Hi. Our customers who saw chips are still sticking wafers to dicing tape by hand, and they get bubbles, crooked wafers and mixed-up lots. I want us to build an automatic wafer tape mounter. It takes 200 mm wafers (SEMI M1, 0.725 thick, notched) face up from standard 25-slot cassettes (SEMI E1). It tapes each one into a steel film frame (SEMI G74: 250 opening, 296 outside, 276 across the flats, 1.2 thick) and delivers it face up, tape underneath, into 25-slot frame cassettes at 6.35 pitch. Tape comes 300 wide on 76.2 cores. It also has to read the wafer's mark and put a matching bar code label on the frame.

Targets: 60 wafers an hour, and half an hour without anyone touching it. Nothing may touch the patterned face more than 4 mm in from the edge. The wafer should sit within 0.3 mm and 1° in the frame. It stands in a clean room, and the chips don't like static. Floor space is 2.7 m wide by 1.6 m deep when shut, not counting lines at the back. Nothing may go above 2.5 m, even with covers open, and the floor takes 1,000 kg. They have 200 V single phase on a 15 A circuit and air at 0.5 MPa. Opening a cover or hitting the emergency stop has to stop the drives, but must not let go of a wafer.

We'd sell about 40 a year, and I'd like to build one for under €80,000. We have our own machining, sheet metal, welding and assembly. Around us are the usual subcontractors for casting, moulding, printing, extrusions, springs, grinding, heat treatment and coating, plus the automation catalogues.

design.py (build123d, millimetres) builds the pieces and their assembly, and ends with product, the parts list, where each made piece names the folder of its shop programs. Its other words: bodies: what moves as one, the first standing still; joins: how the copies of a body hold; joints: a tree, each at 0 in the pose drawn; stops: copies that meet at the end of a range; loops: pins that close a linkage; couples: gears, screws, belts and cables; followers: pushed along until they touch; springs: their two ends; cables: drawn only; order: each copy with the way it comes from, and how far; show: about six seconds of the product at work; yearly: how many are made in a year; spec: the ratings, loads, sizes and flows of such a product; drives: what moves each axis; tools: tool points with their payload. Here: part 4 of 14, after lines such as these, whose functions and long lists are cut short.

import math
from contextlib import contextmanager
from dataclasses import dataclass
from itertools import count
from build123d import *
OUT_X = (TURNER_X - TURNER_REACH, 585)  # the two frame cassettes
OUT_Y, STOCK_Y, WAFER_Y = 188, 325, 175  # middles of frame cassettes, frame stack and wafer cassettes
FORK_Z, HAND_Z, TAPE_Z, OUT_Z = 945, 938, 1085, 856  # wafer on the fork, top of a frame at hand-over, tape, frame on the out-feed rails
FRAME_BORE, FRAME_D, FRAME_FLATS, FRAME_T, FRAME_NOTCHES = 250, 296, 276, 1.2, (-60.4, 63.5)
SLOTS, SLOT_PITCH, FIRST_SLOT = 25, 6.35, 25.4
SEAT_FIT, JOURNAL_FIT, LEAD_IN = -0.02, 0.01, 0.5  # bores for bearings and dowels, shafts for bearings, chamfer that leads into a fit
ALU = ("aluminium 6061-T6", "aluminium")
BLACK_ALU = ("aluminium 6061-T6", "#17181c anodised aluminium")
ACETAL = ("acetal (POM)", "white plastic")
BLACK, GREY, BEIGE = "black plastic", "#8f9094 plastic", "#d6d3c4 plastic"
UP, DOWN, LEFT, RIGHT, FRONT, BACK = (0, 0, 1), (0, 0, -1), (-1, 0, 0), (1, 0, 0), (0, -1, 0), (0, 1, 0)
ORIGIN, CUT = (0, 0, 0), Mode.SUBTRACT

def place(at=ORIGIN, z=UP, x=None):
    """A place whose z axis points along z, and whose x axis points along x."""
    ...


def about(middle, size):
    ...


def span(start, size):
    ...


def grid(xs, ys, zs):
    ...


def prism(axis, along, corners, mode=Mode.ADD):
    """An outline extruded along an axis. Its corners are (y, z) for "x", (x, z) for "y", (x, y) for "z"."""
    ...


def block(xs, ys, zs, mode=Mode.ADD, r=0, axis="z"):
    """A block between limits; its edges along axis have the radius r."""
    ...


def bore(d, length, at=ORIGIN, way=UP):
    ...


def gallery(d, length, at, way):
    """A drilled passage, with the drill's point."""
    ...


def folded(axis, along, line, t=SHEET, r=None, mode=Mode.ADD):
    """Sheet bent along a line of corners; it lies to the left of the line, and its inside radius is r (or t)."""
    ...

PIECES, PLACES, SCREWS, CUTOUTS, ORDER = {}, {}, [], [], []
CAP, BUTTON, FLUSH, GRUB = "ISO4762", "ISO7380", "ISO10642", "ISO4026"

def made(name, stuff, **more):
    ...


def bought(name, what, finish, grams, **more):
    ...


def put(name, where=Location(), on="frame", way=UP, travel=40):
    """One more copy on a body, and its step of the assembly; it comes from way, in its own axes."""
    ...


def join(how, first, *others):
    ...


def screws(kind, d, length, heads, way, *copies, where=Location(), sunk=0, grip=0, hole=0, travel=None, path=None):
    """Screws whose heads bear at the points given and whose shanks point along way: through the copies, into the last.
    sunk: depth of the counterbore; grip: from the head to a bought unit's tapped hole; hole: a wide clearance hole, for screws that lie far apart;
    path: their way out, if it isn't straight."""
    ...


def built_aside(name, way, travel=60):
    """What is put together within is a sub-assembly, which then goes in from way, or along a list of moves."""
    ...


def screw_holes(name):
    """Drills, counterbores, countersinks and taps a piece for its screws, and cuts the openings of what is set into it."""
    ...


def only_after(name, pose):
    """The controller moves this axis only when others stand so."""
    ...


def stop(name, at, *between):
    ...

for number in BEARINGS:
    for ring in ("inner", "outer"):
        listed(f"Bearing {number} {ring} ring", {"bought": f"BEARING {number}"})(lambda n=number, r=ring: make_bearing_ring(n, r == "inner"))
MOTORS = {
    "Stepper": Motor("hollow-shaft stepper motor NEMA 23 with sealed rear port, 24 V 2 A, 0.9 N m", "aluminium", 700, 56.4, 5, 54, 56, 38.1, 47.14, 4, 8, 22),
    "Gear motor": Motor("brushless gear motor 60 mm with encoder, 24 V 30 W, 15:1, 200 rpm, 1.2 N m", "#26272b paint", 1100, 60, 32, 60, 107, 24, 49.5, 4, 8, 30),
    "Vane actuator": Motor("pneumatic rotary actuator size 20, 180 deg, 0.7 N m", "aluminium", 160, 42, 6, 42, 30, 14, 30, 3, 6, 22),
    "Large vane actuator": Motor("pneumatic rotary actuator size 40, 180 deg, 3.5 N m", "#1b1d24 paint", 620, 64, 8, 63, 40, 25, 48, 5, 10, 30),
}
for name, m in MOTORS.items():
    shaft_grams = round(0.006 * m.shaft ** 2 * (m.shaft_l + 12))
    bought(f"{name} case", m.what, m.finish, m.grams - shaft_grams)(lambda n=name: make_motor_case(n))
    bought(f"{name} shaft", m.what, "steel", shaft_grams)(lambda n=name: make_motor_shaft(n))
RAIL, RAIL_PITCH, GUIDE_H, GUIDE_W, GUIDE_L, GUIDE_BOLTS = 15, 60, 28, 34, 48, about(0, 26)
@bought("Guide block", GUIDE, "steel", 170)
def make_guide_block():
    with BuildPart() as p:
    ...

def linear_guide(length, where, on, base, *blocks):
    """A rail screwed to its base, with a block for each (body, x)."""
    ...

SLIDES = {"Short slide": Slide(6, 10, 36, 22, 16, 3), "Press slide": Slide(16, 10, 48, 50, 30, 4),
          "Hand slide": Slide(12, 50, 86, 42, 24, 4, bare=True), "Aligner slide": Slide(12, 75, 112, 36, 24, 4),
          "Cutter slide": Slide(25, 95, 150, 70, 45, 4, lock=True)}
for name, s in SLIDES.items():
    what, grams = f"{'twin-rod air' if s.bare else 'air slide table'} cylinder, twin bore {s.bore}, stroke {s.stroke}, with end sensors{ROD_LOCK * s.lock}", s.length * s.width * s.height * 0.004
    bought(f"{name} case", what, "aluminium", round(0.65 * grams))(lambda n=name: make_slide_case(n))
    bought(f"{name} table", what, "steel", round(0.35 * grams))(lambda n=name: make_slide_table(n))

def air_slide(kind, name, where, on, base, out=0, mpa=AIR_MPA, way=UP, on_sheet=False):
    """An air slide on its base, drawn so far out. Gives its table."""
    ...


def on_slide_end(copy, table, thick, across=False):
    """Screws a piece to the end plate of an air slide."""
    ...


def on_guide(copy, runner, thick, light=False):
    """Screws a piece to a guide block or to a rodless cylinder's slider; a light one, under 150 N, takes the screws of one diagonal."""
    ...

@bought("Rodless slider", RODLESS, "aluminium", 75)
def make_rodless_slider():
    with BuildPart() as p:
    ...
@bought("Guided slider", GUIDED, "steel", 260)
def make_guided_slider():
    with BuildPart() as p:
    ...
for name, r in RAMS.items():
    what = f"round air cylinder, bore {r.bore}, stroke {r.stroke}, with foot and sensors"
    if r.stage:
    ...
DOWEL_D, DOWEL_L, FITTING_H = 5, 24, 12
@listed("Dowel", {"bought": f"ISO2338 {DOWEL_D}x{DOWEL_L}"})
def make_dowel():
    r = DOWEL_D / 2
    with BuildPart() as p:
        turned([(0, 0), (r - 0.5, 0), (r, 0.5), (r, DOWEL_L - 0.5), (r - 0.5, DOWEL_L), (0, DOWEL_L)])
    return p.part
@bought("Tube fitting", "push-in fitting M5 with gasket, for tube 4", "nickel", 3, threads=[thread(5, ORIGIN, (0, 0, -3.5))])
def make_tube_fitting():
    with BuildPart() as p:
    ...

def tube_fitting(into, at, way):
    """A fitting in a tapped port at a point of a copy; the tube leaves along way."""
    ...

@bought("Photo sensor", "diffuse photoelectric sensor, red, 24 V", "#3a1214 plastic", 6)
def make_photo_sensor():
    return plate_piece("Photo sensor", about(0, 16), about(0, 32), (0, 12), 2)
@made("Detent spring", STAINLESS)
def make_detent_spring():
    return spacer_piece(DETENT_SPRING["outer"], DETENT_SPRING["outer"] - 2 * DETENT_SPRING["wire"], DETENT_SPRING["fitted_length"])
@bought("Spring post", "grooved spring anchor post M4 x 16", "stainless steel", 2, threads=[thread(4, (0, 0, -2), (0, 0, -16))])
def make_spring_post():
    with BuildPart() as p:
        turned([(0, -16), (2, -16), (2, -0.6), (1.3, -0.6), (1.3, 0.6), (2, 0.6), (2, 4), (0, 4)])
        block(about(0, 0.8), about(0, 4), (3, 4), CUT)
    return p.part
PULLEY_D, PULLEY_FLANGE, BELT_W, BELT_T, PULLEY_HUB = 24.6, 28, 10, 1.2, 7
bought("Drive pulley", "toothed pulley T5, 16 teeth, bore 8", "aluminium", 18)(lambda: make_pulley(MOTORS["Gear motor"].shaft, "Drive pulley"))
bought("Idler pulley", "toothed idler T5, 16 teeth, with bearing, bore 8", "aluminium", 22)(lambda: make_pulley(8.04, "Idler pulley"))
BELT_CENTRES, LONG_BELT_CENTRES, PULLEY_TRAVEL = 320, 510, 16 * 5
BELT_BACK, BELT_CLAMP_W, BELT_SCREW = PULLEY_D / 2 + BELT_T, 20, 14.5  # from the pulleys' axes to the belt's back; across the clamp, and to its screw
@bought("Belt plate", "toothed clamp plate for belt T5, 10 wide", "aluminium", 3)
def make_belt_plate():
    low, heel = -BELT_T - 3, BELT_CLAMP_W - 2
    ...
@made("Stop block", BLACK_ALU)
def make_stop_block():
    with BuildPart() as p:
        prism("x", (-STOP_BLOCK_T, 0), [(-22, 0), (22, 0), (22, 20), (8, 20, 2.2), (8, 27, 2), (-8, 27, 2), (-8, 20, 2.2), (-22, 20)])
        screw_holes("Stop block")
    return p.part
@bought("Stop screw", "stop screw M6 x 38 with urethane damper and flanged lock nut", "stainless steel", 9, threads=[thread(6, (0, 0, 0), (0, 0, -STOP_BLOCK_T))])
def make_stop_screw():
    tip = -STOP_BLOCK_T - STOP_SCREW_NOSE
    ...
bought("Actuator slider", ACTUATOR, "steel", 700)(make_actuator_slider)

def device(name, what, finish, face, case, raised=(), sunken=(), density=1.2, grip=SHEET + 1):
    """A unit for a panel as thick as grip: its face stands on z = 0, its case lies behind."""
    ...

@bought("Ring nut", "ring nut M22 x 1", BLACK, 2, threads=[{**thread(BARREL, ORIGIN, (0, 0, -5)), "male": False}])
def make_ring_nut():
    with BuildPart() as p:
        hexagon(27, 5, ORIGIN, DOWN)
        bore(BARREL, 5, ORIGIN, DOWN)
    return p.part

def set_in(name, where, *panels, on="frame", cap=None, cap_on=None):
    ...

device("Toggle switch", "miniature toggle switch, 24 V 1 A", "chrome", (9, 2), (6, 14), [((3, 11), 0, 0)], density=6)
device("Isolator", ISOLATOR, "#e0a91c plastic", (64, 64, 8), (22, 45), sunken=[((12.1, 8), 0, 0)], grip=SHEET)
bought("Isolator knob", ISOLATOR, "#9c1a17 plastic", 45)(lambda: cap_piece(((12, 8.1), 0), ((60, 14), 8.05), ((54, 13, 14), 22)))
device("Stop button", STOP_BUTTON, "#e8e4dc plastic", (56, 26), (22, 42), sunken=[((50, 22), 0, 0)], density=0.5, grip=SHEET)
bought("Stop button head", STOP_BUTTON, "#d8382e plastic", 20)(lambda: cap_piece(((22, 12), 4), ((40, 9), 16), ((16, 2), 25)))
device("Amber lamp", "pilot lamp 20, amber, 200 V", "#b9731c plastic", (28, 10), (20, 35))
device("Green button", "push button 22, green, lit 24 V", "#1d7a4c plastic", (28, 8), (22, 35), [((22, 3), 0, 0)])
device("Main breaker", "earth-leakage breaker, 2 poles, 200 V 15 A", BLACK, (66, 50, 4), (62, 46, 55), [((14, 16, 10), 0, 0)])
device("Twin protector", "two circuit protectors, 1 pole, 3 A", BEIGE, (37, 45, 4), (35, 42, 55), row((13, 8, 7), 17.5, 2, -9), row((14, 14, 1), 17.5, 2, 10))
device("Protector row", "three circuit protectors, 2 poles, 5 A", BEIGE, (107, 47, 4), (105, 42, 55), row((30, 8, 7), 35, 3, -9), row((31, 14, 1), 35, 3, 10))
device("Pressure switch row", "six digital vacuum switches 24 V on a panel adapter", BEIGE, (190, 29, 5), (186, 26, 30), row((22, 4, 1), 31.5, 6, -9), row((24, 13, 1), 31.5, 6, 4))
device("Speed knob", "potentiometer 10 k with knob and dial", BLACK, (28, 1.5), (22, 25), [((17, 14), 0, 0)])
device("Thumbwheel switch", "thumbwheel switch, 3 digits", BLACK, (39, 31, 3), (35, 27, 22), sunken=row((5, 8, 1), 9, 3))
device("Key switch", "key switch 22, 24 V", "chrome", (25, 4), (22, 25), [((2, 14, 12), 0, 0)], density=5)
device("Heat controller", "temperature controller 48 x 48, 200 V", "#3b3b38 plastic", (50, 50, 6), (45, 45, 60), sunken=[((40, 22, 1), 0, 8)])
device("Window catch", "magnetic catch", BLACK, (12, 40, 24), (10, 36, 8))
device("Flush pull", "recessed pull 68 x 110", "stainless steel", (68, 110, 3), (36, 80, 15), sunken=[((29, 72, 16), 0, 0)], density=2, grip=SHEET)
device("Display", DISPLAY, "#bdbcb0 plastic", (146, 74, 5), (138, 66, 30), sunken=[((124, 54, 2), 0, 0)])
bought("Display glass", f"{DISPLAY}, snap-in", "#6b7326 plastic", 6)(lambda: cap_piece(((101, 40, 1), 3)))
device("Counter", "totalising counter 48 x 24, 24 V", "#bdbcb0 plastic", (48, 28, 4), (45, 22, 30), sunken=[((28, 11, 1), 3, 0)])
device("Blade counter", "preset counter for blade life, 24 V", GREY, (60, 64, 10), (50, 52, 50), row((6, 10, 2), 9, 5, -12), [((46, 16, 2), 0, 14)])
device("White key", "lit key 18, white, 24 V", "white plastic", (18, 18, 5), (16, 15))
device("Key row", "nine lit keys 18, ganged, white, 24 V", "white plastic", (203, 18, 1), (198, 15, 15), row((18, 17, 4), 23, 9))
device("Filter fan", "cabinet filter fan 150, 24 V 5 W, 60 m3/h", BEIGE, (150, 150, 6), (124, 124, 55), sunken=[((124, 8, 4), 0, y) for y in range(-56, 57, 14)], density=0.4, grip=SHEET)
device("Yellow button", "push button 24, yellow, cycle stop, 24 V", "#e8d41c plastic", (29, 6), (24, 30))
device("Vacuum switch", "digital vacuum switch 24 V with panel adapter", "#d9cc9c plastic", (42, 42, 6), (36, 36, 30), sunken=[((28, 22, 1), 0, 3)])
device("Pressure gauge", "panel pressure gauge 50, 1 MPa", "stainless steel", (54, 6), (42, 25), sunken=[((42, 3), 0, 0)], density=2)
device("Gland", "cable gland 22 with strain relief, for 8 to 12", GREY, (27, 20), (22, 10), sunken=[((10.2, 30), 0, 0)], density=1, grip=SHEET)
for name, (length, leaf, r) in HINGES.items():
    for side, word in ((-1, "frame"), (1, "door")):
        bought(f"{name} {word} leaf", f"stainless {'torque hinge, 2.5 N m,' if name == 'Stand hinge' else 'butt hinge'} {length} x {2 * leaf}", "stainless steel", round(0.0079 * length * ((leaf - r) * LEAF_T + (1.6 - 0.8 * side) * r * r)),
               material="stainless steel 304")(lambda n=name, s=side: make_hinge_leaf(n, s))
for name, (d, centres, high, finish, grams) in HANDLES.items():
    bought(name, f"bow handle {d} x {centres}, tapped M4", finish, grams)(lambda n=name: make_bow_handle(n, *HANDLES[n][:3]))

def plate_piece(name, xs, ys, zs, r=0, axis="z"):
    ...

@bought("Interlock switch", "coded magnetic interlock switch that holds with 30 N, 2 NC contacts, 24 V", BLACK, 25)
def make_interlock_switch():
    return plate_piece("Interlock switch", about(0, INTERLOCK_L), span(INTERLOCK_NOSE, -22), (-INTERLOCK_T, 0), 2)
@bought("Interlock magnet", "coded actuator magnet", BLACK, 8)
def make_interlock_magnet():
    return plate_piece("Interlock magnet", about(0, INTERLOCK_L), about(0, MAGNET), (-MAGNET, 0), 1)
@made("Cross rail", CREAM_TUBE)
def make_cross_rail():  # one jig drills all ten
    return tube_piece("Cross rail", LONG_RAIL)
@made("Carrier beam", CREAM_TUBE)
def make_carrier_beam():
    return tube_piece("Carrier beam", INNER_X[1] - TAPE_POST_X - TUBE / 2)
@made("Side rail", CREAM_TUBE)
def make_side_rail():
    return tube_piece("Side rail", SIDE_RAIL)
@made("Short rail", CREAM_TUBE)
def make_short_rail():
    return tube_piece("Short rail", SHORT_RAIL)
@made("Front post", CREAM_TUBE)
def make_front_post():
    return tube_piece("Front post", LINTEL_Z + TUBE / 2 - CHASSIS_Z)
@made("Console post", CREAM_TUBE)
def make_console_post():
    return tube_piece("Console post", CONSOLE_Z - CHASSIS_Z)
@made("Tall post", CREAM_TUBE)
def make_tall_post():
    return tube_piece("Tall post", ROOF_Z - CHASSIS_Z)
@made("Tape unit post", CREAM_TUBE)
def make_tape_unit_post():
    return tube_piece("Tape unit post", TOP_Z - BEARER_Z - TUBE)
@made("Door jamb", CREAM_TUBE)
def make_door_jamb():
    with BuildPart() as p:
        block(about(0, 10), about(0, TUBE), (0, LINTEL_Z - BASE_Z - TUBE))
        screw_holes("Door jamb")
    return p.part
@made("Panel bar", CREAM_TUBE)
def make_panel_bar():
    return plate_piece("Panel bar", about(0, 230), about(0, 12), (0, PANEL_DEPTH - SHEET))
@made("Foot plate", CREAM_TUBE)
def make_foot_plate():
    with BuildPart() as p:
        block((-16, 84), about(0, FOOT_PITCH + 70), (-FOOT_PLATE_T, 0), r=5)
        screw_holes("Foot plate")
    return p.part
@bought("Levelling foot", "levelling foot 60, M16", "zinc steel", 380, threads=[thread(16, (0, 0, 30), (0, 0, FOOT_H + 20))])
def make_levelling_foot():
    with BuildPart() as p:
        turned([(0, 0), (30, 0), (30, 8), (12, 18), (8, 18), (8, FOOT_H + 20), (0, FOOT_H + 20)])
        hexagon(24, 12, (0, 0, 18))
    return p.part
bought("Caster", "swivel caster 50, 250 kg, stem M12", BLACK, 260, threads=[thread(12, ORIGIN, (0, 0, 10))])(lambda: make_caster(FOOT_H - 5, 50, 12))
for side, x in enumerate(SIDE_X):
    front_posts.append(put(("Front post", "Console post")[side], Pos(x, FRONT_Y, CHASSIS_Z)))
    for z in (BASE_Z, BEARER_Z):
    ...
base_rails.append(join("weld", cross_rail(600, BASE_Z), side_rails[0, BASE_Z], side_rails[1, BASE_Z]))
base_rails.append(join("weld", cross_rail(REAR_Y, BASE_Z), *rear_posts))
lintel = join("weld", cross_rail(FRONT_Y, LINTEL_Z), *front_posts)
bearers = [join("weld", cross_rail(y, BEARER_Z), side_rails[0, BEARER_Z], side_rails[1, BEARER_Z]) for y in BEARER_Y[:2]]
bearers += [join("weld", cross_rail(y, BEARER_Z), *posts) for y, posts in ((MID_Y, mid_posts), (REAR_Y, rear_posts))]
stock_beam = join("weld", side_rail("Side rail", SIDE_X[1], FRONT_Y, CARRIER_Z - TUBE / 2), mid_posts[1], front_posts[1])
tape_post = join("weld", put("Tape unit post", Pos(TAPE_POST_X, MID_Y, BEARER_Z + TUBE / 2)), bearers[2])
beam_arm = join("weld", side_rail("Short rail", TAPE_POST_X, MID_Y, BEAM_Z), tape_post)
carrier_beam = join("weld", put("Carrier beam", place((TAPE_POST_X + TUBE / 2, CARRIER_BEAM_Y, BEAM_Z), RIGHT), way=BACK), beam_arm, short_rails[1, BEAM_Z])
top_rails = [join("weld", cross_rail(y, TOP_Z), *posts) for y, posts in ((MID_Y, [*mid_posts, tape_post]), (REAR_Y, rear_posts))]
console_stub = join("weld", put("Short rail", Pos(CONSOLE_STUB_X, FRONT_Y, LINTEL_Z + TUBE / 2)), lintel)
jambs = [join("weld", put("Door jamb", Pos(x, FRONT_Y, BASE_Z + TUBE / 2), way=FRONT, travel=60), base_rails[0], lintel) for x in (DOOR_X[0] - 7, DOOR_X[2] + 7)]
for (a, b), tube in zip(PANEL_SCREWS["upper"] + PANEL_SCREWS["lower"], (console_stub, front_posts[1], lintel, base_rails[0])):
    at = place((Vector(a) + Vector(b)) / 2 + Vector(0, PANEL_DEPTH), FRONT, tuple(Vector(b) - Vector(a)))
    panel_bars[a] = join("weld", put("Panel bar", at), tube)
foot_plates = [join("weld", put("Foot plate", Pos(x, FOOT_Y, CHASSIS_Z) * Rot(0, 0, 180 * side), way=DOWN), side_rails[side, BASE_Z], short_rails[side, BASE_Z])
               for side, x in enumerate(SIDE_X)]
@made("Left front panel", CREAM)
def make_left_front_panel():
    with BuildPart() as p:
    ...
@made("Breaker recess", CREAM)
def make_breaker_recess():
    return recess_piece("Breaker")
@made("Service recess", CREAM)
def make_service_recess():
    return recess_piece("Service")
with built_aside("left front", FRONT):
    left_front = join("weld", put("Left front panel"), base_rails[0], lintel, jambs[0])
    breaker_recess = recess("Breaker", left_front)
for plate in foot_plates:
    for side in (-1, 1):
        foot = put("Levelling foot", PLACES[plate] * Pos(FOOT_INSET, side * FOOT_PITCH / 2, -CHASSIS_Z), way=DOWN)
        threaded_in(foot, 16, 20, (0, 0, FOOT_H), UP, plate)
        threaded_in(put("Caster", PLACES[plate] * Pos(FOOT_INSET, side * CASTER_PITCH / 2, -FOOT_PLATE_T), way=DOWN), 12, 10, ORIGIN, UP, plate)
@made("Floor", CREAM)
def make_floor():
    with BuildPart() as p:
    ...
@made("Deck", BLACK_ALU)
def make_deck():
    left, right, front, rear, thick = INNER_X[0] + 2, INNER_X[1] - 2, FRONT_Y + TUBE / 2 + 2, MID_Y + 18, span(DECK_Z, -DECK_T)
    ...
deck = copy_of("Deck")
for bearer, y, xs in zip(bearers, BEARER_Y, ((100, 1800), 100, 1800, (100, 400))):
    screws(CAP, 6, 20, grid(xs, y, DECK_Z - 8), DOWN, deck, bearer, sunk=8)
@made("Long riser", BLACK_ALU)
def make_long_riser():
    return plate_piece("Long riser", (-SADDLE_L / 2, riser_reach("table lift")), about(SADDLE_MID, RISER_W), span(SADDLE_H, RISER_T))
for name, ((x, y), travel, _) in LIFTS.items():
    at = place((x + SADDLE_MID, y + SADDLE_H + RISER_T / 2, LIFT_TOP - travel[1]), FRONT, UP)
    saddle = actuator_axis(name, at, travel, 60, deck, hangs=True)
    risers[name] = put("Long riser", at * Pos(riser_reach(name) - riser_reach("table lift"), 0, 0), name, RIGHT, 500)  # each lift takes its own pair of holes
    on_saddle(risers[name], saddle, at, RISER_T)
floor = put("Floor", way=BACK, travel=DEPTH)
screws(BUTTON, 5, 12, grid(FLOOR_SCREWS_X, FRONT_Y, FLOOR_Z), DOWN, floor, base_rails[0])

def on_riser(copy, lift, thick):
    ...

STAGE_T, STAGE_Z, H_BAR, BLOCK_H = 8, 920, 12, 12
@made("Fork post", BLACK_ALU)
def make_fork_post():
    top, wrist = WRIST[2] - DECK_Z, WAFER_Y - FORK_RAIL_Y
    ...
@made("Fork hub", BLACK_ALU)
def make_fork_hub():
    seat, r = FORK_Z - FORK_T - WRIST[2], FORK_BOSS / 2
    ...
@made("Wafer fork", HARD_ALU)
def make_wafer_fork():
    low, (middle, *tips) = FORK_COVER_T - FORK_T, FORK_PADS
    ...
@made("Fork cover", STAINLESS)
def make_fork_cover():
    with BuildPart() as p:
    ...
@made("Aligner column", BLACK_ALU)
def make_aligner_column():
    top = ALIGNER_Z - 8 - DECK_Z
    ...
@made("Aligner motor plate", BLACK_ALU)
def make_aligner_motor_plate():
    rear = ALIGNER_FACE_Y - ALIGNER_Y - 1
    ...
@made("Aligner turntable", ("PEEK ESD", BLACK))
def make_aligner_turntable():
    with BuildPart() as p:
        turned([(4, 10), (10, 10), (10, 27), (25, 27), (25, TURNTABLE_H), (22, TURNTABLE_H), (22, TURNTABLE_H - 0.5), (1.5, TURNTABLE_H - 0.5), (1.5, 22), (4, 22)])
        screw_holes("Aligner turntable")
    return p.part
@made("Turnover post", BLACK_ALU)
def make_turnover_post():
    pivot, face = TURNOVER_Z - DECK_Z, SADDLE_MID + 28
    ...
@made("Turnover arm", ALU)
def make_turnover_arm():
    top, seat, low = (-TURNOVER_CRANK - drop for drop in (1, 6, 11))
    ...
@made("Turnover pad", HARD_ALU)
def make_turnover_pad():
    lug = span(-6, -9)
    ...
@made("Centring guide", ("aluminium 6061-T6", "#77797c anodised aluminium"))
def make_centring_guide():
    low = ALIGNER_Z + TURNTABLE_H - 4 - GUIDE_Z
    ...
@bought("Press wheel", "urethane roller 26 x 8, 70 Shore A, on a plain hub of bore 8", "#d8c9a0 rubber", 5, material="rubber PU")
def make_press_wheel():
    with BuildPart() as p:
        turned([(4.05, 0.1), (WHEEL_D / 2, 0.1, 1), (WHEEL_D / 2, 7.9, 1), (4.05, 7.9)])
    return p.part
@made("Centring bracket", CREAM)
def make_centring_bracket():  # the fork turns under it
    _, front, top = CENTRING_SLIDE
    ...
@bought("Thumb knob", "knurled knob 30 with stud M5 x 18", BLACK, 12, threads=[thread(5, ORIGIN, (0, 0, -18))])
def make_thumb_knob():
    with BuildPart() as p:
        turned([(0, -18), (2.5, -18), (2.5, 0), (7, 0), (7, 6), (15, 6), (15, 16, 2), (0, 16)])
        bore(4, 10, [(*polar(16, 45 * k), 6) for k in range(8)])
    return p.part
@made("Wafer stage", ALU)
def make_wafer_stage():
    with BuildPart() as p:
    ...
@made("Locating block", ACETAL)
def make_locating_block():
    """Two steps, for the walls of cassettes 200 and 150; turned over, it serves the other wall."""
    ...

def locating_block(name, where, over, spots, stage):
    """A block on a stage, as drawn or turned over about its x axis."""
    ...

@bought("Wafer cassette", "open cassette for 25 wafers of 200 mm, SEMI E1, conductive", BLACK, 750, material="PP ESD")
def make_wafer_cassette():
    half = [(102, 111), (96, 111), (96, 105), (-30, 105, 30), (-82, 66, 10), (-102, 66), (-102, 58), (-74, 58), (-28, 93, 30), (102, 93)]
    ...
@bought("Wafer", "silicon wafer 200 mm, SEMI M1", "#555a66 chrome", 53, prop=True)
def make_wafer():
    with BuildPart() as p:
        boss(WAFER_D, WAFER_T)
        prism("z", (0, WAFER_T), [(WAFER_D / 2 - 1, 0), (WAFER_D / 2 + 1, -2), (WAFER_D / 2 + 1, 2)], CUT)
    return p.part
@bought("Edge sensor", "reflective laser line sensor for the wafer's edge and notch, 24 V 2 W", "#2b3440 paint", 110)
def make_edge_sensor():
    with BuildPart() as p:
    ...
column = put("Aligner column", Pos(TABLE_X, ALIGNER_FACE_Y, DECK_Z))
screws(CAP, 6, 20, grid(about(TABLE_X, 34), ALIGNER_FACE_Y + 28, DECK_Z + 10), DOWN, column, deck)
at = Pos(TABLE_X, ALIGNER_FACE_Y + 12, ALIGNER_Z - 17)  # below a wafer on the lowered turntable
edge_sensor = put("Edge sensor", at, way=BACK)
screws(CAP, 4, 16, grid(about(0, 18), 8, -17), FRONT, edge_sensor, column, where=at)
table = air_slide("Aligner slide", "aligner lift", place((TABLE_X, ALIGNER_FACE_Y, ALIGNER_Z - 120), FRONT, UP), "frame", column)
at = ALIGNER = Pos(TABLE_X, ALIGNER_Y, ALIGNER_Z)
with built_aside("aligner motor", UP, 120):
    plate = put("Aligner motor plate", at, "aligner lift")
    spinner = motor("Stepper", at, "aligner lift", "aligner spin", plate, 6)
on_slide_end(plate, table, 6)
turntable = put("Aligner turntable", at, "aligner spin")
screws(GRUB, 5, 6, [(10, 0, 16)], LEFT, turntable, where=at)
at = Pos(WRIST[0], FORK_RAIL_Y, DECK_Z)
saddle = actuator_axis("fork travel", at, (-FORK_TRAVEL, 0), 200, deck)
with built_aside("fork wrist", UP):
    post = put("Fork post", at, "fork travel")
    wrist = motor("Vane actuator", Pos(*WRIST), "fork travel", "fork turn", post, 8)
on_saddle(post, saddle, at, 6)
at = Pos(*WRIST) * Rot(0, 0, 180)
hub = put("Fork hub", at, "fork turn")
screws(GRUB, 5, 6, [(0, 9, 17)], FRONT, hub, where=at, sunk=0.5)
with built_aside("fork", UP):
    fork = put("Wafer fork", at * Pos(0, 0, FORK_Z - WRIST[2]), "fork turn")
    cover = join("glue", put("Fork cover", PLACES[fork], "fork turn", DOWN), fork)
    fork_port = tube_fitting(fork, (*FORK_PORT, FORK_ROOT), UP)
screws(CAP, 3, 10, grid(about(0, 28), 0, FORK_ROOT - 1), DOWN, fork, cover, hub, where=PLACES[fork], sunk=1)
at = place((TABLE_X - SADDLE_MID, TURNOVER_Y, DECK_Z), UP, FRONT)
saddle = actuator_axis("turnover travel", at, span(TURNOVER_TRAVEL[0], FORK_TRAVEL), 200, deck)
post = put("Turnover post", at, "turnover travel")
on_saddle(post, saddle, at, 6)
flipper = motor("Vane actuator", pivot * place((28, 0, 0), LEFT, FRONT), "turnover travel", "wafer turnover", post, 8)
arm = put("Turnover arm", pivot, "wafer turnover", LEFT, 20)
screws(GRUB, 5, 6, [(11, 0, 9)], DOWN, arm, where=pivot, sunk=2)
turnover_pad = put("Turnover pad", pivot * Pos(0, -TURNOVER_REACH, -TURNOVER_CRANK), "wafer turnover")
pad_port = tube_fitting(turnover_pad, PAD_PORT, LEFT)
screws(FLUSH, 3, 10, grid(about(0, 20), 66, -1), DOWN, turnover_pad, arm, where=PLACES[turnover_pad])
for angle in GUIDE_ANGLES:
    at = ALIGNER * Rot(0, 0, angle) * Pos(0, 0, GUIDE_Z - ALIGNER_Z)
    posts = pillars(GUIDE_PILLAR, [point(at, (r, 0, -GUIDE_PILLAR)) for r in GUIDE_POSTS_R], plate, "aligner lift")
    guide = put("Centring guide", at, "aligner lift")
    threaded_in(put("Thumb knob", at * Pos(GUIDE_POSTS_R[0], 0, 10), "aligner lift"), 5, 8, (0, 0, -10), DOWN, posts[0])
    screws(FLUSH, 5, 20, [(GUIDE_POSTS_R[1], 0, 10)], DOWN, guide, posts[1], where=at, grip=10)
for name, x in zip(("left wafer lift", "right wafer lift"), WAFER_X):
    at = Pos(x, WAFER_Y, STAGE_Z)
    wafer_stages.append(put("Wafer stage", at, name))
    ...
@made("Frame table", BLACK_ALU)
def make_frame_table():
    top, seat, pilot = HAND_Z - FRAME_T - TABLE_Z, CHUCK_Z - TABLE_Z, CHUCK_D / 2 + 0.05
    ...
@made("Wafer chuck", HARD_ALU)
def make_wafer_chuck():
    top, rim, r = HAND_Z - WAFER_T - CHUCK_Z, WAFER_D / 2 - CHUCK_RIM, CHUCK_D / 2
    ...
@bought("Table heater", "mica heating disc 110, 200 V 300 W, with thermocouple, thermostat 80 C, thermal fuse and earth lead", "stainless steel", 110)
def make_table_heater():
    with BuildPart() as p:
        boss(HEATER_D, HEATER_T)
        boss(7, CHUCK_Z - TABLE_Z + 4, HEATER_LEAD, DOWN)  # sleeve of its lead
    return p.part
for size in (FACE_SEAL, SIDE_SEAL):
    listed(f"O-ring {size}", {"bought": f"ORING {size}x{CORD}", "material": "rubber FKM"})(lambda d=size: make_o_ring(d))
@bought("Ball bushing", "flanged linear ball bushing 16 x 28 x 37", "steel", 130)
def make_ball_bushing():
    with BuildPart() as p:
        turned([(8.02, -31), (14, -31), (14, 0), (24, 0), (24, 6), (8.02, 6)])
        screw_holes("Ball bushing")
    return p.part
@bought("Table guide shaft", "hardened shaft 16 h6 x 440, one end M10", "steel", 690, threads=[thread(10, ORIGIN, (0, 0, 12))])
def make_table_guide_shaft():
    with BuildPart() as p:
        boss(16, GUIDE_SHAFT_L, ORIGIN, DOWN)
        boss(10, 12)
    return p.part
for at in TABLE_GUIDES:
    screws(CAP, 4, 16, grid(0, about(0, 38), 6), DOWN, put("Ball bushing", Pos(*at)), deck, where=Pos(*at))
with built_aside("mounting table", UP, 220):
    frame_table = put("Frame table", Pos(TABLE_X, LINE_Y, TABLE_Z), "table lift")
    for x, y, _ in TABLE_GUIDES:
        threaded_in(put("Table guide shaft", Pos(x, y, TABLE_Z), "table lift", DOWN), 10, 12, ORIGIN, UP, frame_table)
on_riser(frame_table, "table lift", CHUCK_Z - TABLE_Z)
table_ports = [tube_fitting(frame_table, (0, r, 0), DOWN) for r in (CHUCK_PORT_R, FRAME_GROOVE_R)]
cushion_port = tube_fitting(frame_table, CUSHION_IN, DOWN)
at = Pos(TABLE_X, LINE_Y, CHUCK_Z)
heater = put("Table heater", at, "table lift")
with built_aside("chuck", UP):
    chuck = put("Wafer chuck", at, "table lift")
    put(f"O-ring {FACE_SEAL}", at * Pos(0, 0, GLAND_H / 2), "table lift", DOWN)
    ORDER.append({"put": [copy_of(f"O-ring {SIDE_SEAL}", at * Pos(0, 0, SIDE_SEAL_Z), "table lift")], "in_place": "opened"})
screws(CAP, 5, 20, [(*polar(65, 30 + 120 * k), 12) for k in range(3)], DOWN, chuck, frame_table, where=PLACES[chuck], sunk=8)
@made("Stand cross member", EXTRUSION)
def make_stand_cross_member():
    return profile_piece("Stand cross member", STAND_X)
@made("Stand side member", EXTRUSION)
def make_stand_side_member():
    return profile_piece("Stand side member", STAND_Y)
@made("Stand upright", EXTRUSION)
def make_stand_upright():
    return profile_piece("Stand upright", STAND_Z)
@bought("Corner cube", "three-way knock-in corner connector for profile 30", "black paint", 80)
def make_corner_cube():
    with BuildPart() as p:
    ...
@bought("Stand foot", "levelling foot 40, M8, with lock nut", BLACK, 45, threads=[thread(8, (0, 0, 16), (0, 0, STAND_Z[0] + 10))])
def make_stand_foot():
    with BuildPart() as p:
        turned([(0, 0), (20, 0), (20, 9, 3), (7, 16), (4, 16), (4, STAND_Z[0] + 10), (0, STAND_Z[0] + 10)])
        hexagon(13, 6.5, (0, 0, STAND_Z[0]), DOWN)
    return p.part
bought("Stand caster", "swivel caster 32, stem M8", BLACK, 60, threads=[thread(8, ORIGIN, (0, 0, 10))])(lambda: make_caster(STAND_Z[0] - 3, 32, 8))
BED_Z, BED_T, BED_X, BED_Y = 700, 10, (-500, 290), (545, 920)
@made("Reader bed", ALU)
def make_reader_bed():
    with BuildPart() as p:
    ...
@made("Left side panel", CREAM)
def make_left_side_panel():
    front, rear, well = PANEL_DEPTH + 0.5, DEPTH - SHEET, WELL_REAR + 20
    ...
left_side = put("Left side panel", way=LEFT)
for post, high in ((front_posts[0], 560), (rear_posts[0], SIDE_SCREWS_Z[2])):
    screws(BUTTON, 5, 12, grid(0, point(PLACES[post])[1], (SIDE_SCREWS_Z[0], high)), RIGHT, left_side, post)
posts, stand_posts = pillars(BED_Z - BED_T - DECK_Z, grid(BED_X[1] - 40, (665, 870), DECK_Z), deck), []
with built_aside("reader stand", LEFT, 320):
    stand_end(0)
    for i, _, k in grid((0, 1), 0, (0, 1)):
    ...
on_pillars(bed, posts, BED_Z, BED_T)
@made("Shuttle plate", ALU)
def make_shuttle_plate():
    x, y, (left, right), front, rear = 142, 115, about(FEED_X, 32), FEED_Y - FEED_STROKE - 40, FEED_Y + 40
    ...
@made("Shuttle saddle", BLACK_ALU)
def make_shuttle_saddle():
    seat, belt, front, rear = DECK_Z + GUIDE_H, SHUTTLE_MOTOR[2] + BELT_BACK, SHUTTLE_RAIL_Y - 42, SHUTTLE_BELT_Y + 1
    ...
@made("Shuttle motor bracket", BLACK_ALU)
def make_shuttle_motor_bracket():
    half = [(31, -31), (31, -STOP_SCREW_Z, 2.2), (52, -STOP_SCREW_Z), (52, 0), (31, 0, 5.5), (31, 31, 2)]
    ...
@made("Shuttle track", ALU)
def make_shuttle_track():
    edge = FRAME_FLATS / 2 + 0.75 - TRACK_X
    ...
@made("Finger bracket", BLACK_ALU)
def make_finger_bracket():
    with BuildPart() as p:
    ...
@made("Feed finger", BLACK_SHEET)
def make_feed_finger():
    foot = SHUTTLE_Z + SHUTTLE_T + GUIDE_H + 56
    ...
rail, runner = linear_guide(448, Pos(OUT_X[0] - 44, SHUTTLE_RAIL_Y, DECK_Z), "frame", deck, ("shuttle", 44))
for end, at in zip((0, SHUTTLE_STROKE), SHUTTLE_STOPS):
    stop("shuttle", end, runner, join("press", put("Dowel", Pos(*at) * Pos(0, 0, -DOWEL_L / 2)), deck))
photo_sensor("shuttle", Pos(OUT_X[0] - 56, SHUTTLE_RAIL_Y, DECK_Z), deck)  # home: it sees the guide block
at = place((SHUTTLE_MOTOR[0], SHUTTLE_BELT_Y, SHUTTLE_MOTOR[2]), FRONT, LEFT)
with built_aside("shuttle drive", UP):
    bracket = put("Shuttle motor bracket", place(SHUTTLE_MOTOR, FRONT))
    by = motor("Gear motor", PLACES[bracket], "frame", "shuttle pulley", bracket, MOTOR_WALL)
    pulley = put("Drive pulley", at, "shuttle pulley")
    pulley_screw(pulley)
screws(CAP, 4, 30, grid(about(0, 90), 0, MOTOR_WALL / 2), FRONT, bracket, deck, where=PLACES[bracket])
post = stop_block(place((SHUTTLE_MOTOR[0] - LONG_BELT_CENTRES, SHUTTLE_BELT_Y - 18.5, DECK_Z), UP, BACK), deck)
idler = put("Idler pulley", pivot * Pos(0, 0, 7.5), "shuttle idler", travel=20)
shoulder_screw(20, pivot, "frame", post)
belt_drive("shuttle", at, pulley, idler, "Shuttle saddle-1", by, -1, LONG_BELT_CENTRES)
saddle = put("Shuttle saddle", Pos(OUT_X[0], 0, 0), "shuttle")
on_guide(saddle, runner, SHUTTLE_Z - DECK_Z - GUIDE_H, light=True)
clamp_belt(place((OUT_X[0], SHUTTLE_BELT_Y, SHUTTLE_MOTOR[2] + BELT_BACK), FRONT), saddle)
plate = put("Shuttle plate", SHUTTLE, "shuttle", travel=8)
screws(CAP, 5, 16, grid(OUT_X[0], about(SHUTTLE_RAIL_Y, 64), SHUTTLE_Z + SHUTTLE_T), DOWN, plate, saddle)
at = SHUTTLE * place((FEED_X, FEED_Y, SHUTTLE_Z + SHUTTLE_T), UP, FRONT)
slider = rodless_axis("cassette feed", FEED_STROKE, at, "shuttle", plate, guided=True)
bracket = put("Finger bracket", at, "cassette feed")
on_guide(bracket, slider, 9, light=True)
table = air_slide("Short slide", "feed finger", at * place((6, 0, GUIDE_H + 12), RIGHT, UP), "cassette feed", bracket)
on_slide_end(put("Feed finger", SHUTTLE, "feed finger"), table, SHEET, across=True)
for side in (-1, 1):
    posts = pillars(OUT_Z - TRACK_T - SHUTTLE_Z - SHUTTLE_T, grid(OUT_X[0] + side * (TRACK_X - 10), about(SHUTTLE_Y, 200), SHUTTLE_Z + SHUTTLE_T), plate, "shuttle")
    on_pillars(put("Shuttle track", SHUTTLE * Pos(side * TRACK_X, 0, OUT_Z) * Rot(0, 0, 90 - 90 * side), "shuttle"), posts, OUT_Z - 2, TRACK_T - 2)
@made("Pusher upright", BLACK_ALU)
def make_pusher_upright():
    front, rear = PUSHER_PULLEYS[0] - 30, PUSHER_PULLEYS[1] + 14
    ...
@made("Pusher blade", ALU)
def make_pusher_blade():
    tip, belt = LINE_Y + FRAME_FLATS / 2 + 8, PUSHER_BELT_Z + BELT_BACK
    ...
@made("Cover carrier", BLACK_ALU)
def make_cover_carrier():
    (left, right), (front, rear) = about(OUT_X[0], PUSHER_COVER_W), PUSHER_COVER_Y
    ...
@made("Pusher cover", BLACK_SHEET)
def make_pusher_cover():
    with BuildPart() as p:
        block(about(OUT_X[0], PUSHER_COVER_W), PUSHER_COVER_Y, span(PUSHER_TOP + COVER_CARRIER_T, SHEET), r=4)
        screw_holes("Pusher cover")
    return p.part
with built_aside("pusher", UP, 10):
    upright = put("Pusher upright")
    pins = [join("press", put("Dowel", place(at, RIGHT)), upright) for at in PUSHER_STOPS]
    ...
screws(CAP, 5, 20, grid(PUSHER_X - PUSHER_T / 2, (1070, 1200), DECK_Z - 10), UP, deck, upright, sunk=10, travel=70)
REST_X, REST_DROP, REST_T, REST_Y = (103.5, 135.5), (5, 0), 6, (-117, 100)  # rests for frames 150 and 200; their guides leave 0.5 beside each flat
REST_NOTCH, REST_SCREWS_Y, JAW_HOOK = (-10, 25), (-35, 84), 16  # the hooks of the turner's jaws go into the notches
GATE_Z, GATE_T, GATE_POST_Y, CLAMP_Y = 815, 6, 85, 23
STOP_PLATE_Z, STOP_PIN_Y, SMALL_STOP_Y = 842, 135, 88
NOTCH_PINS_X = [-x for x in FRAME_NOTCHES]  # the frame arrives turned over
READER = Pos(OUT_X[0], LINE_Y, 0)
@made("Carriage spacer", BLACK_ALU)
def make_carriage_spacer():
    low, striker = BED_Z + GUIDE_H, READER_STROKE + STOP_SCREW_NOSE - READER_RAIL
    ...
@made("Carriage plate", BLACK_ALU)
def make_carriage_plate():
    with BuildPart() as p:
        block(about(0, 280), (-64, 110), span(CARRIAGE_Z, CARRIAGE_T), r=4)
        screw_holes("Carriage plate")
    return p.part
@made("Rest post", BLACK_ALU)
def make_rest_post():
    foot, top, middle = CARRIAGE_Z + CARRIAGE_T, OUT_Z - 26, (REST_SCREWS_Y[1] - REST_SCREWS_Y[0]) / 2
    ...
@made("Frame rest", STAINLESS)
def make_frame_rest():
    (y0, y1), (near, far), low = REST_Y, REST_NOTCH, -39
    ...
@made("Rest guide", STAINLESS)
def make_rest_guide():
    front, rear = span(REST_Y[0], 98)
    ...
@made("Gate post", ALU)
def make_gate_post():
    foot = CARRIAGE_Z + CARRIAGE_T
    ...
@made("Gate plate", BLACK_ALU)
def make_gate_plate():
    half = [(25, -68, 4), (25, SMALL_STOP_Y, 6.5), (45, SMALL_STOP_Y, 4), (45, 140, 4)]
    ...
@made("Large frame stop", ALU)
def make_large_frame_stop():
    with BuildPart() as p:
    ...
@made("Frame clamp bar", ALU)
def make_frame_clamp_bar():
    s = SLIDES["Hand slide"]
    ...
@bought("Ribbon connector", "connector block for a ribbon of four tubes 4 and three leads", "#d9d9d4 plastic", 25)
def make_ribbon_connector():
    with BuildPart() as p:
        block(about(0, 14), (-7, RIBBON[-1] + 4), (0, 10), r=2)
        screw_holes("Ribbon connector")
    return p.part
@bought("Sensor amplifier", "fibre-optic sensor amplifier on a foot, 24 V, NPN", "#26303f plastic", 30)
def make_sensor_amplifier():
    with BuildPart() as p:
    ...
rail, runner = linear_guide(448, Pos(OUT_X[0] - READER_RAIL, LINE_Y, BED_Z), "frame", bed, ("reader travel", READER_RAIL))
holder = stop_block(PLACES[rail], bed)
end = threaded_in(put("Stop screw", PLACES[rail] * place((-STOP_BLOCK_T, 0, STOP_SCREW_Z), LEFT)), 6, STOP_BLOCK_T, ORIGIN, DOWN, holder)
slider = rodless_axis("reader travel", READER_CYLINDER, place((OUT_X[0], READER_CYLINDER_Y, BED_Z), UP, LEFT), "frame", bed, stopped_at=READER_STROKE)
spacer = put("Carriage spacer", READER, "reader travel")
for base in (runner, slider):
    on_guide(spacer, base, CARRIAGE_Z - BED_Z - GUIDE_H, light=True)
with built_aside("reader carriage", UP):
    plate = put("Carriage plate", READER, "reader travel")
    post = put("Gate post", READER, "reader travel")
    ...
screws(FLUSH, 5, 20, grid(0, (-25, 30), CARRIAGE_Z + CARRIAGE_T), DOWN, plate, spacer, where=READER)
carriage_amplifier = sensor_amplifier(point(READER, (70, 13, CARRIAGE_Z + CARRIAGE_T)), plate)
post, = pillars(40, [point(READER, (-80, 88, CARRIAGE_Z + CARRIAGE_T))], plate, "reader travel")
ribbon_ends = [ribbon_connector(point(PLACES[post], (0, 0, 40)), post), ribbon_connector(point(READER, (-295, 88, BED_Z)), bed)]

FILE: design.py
for side, post in rest_posts.items():
    for x, drop, way in zip(REST_X, REST_DROP, (side, -side)):
        at = READER * Pos(side * x, 0, OUT_Z - drop)
        with built_aside(f"frame rest {len(PIECES['Frame rest'].places) + 1}", UP):
            rest = put("Frame rest", at, "reader travel")
            guide = put("Rest guide", at * Pos(side * (REST_T + 3) / 2, 0, 0), "reader travel")
            screws(CAP, 4, 10, grid(-side * REST_T / 2, (-96, -26), -13), (side, 0, 0), rest, guide, where=at)
        screws(CAP, 5, 16, grid(-way * REST_T / 2, REST_SCREWS_Y, -31), (way, 0, 0), rest, post, where=at)
gate = put("Gate plate", READER, "gate lift")
on_slide_end(gate, table, GATE_T)
large = put("Large frame stop", READER, "gate lift", FRONT)
screws(CAP, 4, 10, grid(about(0, 36), 124, STOP_PLATE_Z - 4.5), DOWN, large, gate, where=READER, sunk=4.5)
for x in NOTCH_PINS_X:
    join("press", put("Dowel", READER * Pos(x, STOP_PIN_Y, STOP_PLATE_Z - 12), "gate lift"), large)
table = air_slide("Hand slide", "frame clamp", READER * place((0, CLAMP_Y, GATE_Z + GATE_T), UP, FRONT), "gate lift", gate, out=50)
screws(CAP, 4, 16, grid(SLIDES["Hand slide"].length + 18, about(0, 32), 15), LEFT, put("Frame clamp bar", READER, "frame clamp"), table, where=PLACES[table], sunk=12, grip=10)

# ================================================================ frame cassettes on their stages
FRAME_STAGE_Z, FRAME_CASSETTE, CASSETTE_SIDE_Y = 850, (288, 276, 210), (-66, 138)
SLOT_WIDTH, SLOT_H = FRAME_FLATS + 1.5, 3  # frame slots 200
FRAME_SLOT_1 = (FRAME_CASSETTE[2] - (SLOTS - 1) * SLOT_PITCH - SLOT_H) / 2
STAGE_NOTCH_Y, PRESENCE_LEVER, SIZE_LEVER = 58, (88, -20), (36, 86)  # the second lever tells a cassette for frames 150
TIE_BARS, TIE_BAR_L = [(y, z) for z in (FRAME_CASSETTE[2] - 14, 14) for y in (-15, 60)], SLOT_WIDTH - 8


@made("Frame stage", ALU)
def make_frame_stage():
    half = [(150, -143, 5), (150, 143, 5), (72, 143, 3), (72, STAGE_NOTCH_Y, 6), (18, STAGE_NOTCH_Y, 4), (18, 135, 3)]
    with BuildPart() as p:
        prism("z", (-STAGE_T, 0), half + [(-x, y, r) for x, y, r in half[::-1]])
        screw_holes("Frame stage")
    return p.part


@made("Cassette stop", BLACK_ALU)
def make_cassette_stop():
    face = TIE_BARS[-1][0] + 7.8  # behind the cassette's rear tie bar
    with BuildPart() as p:
        prism("x", about(0, 44), [(face, -STAGE_T), (143, -STAGE_T), (143, 12), (face, 12)])
        right, rear = SIZE_LEVER[0] + 13, SIZE_LEVER[1] + 18
        prism("z", (-STAGE_T, 0), [(20, face), (right, face, 2), (right, rear, 2), (22, rear, 6.5), (22, 143), (20, 143)])
        block(about(0, 36.2), (0, 150), (-STAGE_T, 0), CUT)
        screw_holes("Cassette stop")
    return p.part


device("Presence switch", "cassette switch with a plastic lever, 24 V", "white plastic", (16, 30, 0.8), (12, 26, 16), [((9, 16, 4.2), 0, 4)], grip=STAGE_T)


@made("Cassette side", ("aluminium 6061-T6", "#9a9896 anodised aluminium"))
def make_cassette_side():
    (front, rear), height, inner, outer = CASSETTE_SIDE_Y, FRAME_CASSETTE[2], SLOT_WIDTH / 2, FRAME_CASSETTE[0] / 2
    stacking_ribs = [corner for a, b in ((-55, 2), (10, 58), (66, 108), (118, 134)) for corner in ((a, 3, 2.7), (a, 0), (b, 0), (b, 3, 2.7))]
    edge, between = [(front, 3, 2), *stacking_ribs, (rear, 3)], (5.5, height - 5.5)
    with BuildPart() as p:
        prism("x", (inner, outer), edge + [(y, height - z, *r) for y, z, *r in edge[::-1]])
        for k in range(SLOTS + 1):  # shelves
            block(span(inner, -7), (front + 4, rear), span(FRAME_SLOT_1 + k * SLOT_PITCH, SLOT_H - SLOT_PITCH))
        for y, z in TIE_BARS:  # seats
            block((TIE_BAR_L / 2, inner), about(y, 21), about(z, 14), r=1, axis="x")
        block(span(outer, 10), (-57, 112), (3, height - 3))
        block(span(outer + 6, 4), (-57, 112), between, CUT)  # leaves two flanges
        for ys in ((-54, -35), (-32, 2), (5, 40), (43, 77), (80, 109)):  # pockets between the ribs
            block(span(outer, 6), ys, between, CUT, r=5.5, axis="x")
        screw_holes("Cassette side")
    return p.part


@made("Corner block", ACETAL)
def make_corner_block():
    """Drawn about the outer corner of a cassette's side; turned over, it serves the next corner."""
    with BuildPart() as p:
        prism("z", about(0, BLOCK_H), [(-38, 0), (-32, 0, 2.2), (-32, -11, 1), (-10, -11, 1), (-10, 0, 2.2), (0, 0, 2.2), (0, -9), (5, -9), (5, 4, 1), (-38, 4)])
        screw_holes("Corner block")
    return p.part


@made("Cassette tie bar", ALU)
def make_cassette_tie_bar():
    return plate_piece("Cassette tie bar", about(0, TIE_BAR_L), about(0, 15), about(0, 10))


@made("Cassette handle", ALU)
def make_cassette_handle():
    with BuildPart() as p:
        prism("y", about(0, 12), [(-56, 0), (-44, 0), (-44, 18, 4), (44, 18, 4), (44, 0), (56, 0), (56, 25, 2), (-56, 25, 2)])
        screw_holes("Cassette handle")
    return p.part


@made("Cassette stop strap", ("aluminium 5052-H32", "aluminium"))
def make_cassette_stop_strap():
    top, front = TIE_BARS[0][1] + 5, -FRAME_CASSETTE[1] / 2 - 1
    with BuildPart() as p:
        folded("x", about(-12, 13), [(front, 20), (front, top), (TIE_BARS[0][0] + 7.5, top)], 3)
        screw_holes("Cassette stop strap")
    return p.part


frame_stages = []
for name, x in zip(("left frame lift", "right frame lift"), OUT_X):
    at = Pos(x, OUT_Y, FRAME_STAGE_Z)
    frame_stages.append(put("Frame stage", at, name))
    on_riser(frame_stages[-1], name, STAGE_T)
    cassette_stop = put("Cassette stop", at, name)
    screws(CAP, 4, 16, grid(about(0, 24), 118, 8), DOWN, cassette_stop, frame_stages[-1], where=at, sunk=4)
    set_in("Presence switch", at * Pos(*PRESENCE_LEVER), frame_stages[-1], on=name)
    set_in("Presence switch", at * Pos(*SIZE_LEVER), cassette_stop, on=name)
    for side, end, _ in grid((-1, 1), (-1, 1), 0):
        corner = Pos(side * (FRAME_CASSETTE[0] / 2 + 0.7), CASSETTE_SIDE_Y[end > 0] + 0.7 * end, 0) * Rot(0, 0, 90 - 90 * side)
        locating_block("Corner block", at * corner, side != end, ((-16, -4), (-26, -4)), frame_stages[-1])
at = Pos(OUT_X[0], OUT_Y, FRAME_STAGE_Z)
with built_aside("frame cassette", UP):
    sides = [put("Cassette side", at * place((0, 0, FRAME_CASSETTE[2]), DOWN, LEFT), "left frame lift", DOWN)]
    bars = [put("Cassette tie bar", at * Pos(0, y, z), "left frame lift", RIGHT) for y, z in TIE_BARS]
    sides.append(put("Cassette side", at, "left frame lift", RIGHT))
    for bar in bars:
        for way, wall in zip((1, -1), sides):
            screws(FLUSH, 5, 20, [(-way * FRAME_CASSETTE[0] / 2, 0, 0)], (way, 0, 0), wall, bar, where=PLACES[bar])
    handle = put("Cassette handle", PLACES[bars[1]] * Pos(0, 0, 5), "left frame lift")
    screws(CAP, 4, 16, grid(about(0, 100), 0, -1), UP, bars[1], handle, where=PLACES[bars[1]], sunk=4)
    screws(BUTTON, 4, 12, [(-12, 0, 8)], DOWN, put("Cassette stop strap", at, "left frame lift"), bars[0], where=PLACES[bars[0]])
for wall in sides:
    join("rests", wall, frame_stages[0])
only_after("cassette feed", {"left frame lift": round(OUT_Z - FRAME_STAGE_Z - FRAME_SLOT_1, 1)})

# ================================================================ labeller: a belt carries the printed label from the reader cabinet to the frame
LABEL_Y, LABEL_BEAM_Z, LABEL_BEAM_T = 614, 908, 10
LABEL_PULLEYS, LABEL_X, LABEL_STROKE = span(-50, BELT_CENTRES), -20, 230
LABEL_COLUMN = (-81, -59)
LABEL_MOTOR_Z, SHELF_Z, SHELF_T, CHAIN_Z = 950, 878, 12, 920
LABEL_BEAM_END, LABEL_PORT = LABEL_PULLEYS[1] + 20, (-22, -5, -2)
LABEL_STOPS = grid(about(LABEL_X + LABEL_STROKE / 2, LABEL_STROKE + GUIDE_L + DOWEL_D), LABEL_Y + 11, LABEL_BEAM_Z + LABEL_BEAM_T)
SENSOR_Y, SLOT_MIDDLE, CHAIN_PAD = 552, 5.5, (-21, -1)
SENSOR_X = (77, 112, 140, 160, 171, 191, 202, 220)
LABEL_PILLAR, LABEL_EAR_Z, LABEL_TAB_T = (-12, 655), LABEL_BEAM_Z + 8, 4  # under the slotted corner of the motor's plate


@made("Labeller column", BLACK_ALU)
def make_labeller_column():
    with BuildPart() as p:
        block(LABEL_COLUMN, about(LABEL_Y, 32), (BED_Z, LABEL_BEAM_Z))
        block(LABEL_COLUMN, span(LABEL_Y + 6, 30), (GATE_Z + 10, OUT_Z + 20), CUT, r=6.5, axis="x")  # the carriage's clamp passes here
        screw_holes("Labeller column")
    return p.part


@made("Labeller beam", ALU)
def make_labeller_beam():
    with BuildPart() as p:
        (front, rear), (left, right), ear = about(LABEL_Y, 32), about(LABEL_PILLAR[0], 22), LABEL_PILLAR[1] + 11
        prism("z", span(LABEL_BEAM_Z, LABEL_BEAM_T), [(LABEL_COLUMN[0], front, 3), (LABEL_BEAM_END, front, 3), (LABEL_BEAM_END, rear, 3), (right, rear, 6.5), (right, ear, 3),
                                                     (left, ear, 3), (left, rear, 6.5), (LABEL_COLUMN[0], rear, 3)])
        block((left, right), span(ear, -22), span(LABEL_EAR_Z, LABEL_BEAM_T), CUT)
        bore(DOWEL_D + SEAT_FIT, LABEL_BEAM_T, LABEL_STOPS, DOWN)
        screw_holes("Labeller beam")
    return p.part


@made("Labeller motor bracket", ALU)
def make_labeller_motor_bracket():
    foot, (left, right), leg = LABEL_BEAM_Z + LABEL_BEAM_T, about(LABEL_PULLEYS[0], 62), LABEL_PULLEYS[0] - PULLEY_FLANGE / 2 - 3
    with BuildPart() as p:
        prism("y", about(LABEL_Y, 62), [(left, foot), (leg, foot), (leg, LABEL_MOTOR_Z - 8, 3), (right, LABEL_MOTOR_Z - 8), (right, LABEL_MOTOR_Z), (left, LABEL_MOTOR_Z)])
        (x, y), plate, (front, rear) = LABEL_PILLAR, span(LABEL_MOTOR_Z, -8), about(LABEL_Y, 62)
        prism("z", plate, [(right, front), (x + 22, front + 18, 5), (x + 22, y + 13, 5), (x - 20, y + 13, 5), (x - 20, rear, 8.5), (left, rear), (left, front)])
        block((x - 3, x + 14), about(y, 6), plate, CUT, r=2.7)
        block(span(x - 10, 50), span(y - 10, 40), (plate[0], LABEL_MOTOR_Z - LABEL_TAB_T), CUT, r=6.5)
        bore(MOTORS["Gear motor"].pilot + 0.1, 8, (LABEL_PULLEYS[0], LABEL_Y, LABEL_MOTOR_Z), DOWN)
        screw_holes("Labeller motor bracket")
    return p.part


@made("Label carriage", ALU)
def make_label_carriage():
    belt, low = -BELT_BACK, -GUIDE_H
    with BuildPart() as p:
        prism("x", about(0, 42), [(18, low - 9), (18, low), (-19, low), (-19, 13), (belt, 13), (belt, 31.5), (-29, 31.5), (-29, low - 9)])
        far, near = about(SENSOR_Y + SLOT_MIDDLE - LABEL_Y, 3)  # a finger passes through the slots of the shelf's sensors
        prism("x", (21, 25), [(-19, -1), (-19, 9), (far, 9), (far, -11), (near, -11), (near, -1)])
        screw_holes("Label carriage")
    return p.part


@made("Label pad", ALU)
def make_label_pad():
    with BuildPart() as p:
        prism("y", (-20, 0), [(-22, -7), (22, -7), (22, 0), (-12, 0), (-12, 3), (-22, 3)])
        gallery(2, 22, (LABEL_PORT[0], LABEL_PORT[1], -3), RIGHT)
        bore(1, 4, grid((-13, -8, -3), LABEL_PORT[1], -7))
        screw_holes("Label pad")
    return p.part


@made("Sensor shelf", ALU)
def make_sensor_shelf():
    (front, spine, rear), root = (SENSOR_Y - 15, SENSOR_Y + 2, SENSOR_Y + 12), CHAIN_PAD[1]
    left, right, end = SENSOR_X[0] + 6, SENSOR_X[1] - 9, SENSOR_X[-1] + 10
    with BuildPart() as p:
        block((-40, root), span(rear, -36), (0, SHELF_T))
        block(CHAIN_PAD, span(rear, -20), (0, CHAIN_Z - SHELF_Z))
        block((root, end), (spine, rear), (0, SHELF_T))
        prism("z", span(SHELF_T, -3), [(root, rear - 36), (root, front, 7), (left, front, 2), (left, spine - 1, 7), (right, spine - 1, 7), (right, front, 2), (end, front, 2), (end, rear), (root - 2, rear), (root - 2, rear - 36)])  # two trays
        prism("z", (0, SHELF_T), [(root, spine - 14), (root, spine, 10.5), (root + 14, spine), (root + 14, rear), (root - 2, rear), (root - 2, spine - 14)])
        screw_holes("Sensor shelf")
    return p.part


@bought("Slot sensor", "slotted photomicrosensor, 24 V, NPN", BLACK, 3)
def make_slot_sensor():
    with BuildPart() as p:
        prism("x", about(0, 8), [(-12, 0), (12, 0), (12, 14), (8, 14), (8, 5), (3, 5), (3, 14), (-1, 14), (-1, 4), (-12, 4)])
        screw_holes("Slot sensor")
    return p.part


def slot_sensor(where, base, on="frame"):
    screws(CAP, 3, 10, [(0, -7, 4)], DOWN, put("Slot sensor", where, on), base, where=where)


CHAIN_R, CHAIN_RUN, CHAIN_LINK, CHAIN_SECTION = 80, 265, 20, (15, 22)


@bought("Cable chain", "plastic cable chain 15 x 22, pitch 20", BLACK, 110, material="PA6")
def make_cable_chain():
    width, height = CHAIN_SECTION
    with BuildPart() as p:
        for wall, high, mode in ((0, (0, height), Mode.ADD), (2, (3.5, height - 3.5), CUT)):  # its links, and the room in them
            end, back = CHAIN_RUN + CHAIN_R + wall, -2 * CHAIN_R - 1 - wall
            folded("z", high, [(0, wall), (end, wall), (end, back), (CHAIN_RUN - 40, back)], width - 2 * wall, CHAIN_R + wall, mode)
        with Locations(*[Pos(x, width / 2, height / 2) for x in range(2 * CHAIN_LINK, CHAIN_RUN, CHAIN_LINK)],
                       *[Pos(CHAIN_RUN, -CHAIN_R, height / 2) * Rot(0, 0, -a) * Pos(0, CHAIN_R + width / 2, 0) for a in range(7, 180, 14)]):
            Box(CHAIN_LINK - 8, width + 4, height - 7, mode=CUT)
        screw_holes("Cable chain")
    return p.part


column = put("Labeller column")
screws(CAP, 5, 20, grid(sum(LABEL_COLUMN) / 2, about(LABEL_Y, 18), BED_Z - BED_T), UP, bed, column)
with built_aside("labeller", UP):
    beam = put("Labeller beam")
    rail, runner = linear_guide(335, place((LABEL_X - 36, LABEL_Y, LABEL_BEAM_Z), DOWN), "frame", beam, ("label travel", 36))
    at = Pos(LABEL_X, LABEL_Y, LABEL_BEAM_Z)
    carriage = put("Label carriage", at, "label travel", FRONT, 60)
    on_guide(carriage, runner, 9, light=True)
    table = air_slide("Short slide", "label press", at * place((0, -29, 9), FRONT, DOWN), "label travel", carriage)
    pad = put("Label pad", at * Pos(0, -29, -35), "label press", DOWN)
    on_slide_end(pad, table, 7, across=True)
    label_port = tube_fitting(pad, LABEL_PORT, LEFT)
    for end, at in zip((0, LABEL_STROKE), LABEL_STOPS):
        stop("label travel", end, runner, join("press", put("Dowel", place(at, DOWN), way=DOWN), beam))
at = Pos(LABEL_PULLEYS[0], LABEL_Y, LABEL_BEAM_Z + LABEL_BEAM_T + 12.5) * Rot(180, 0, 0)
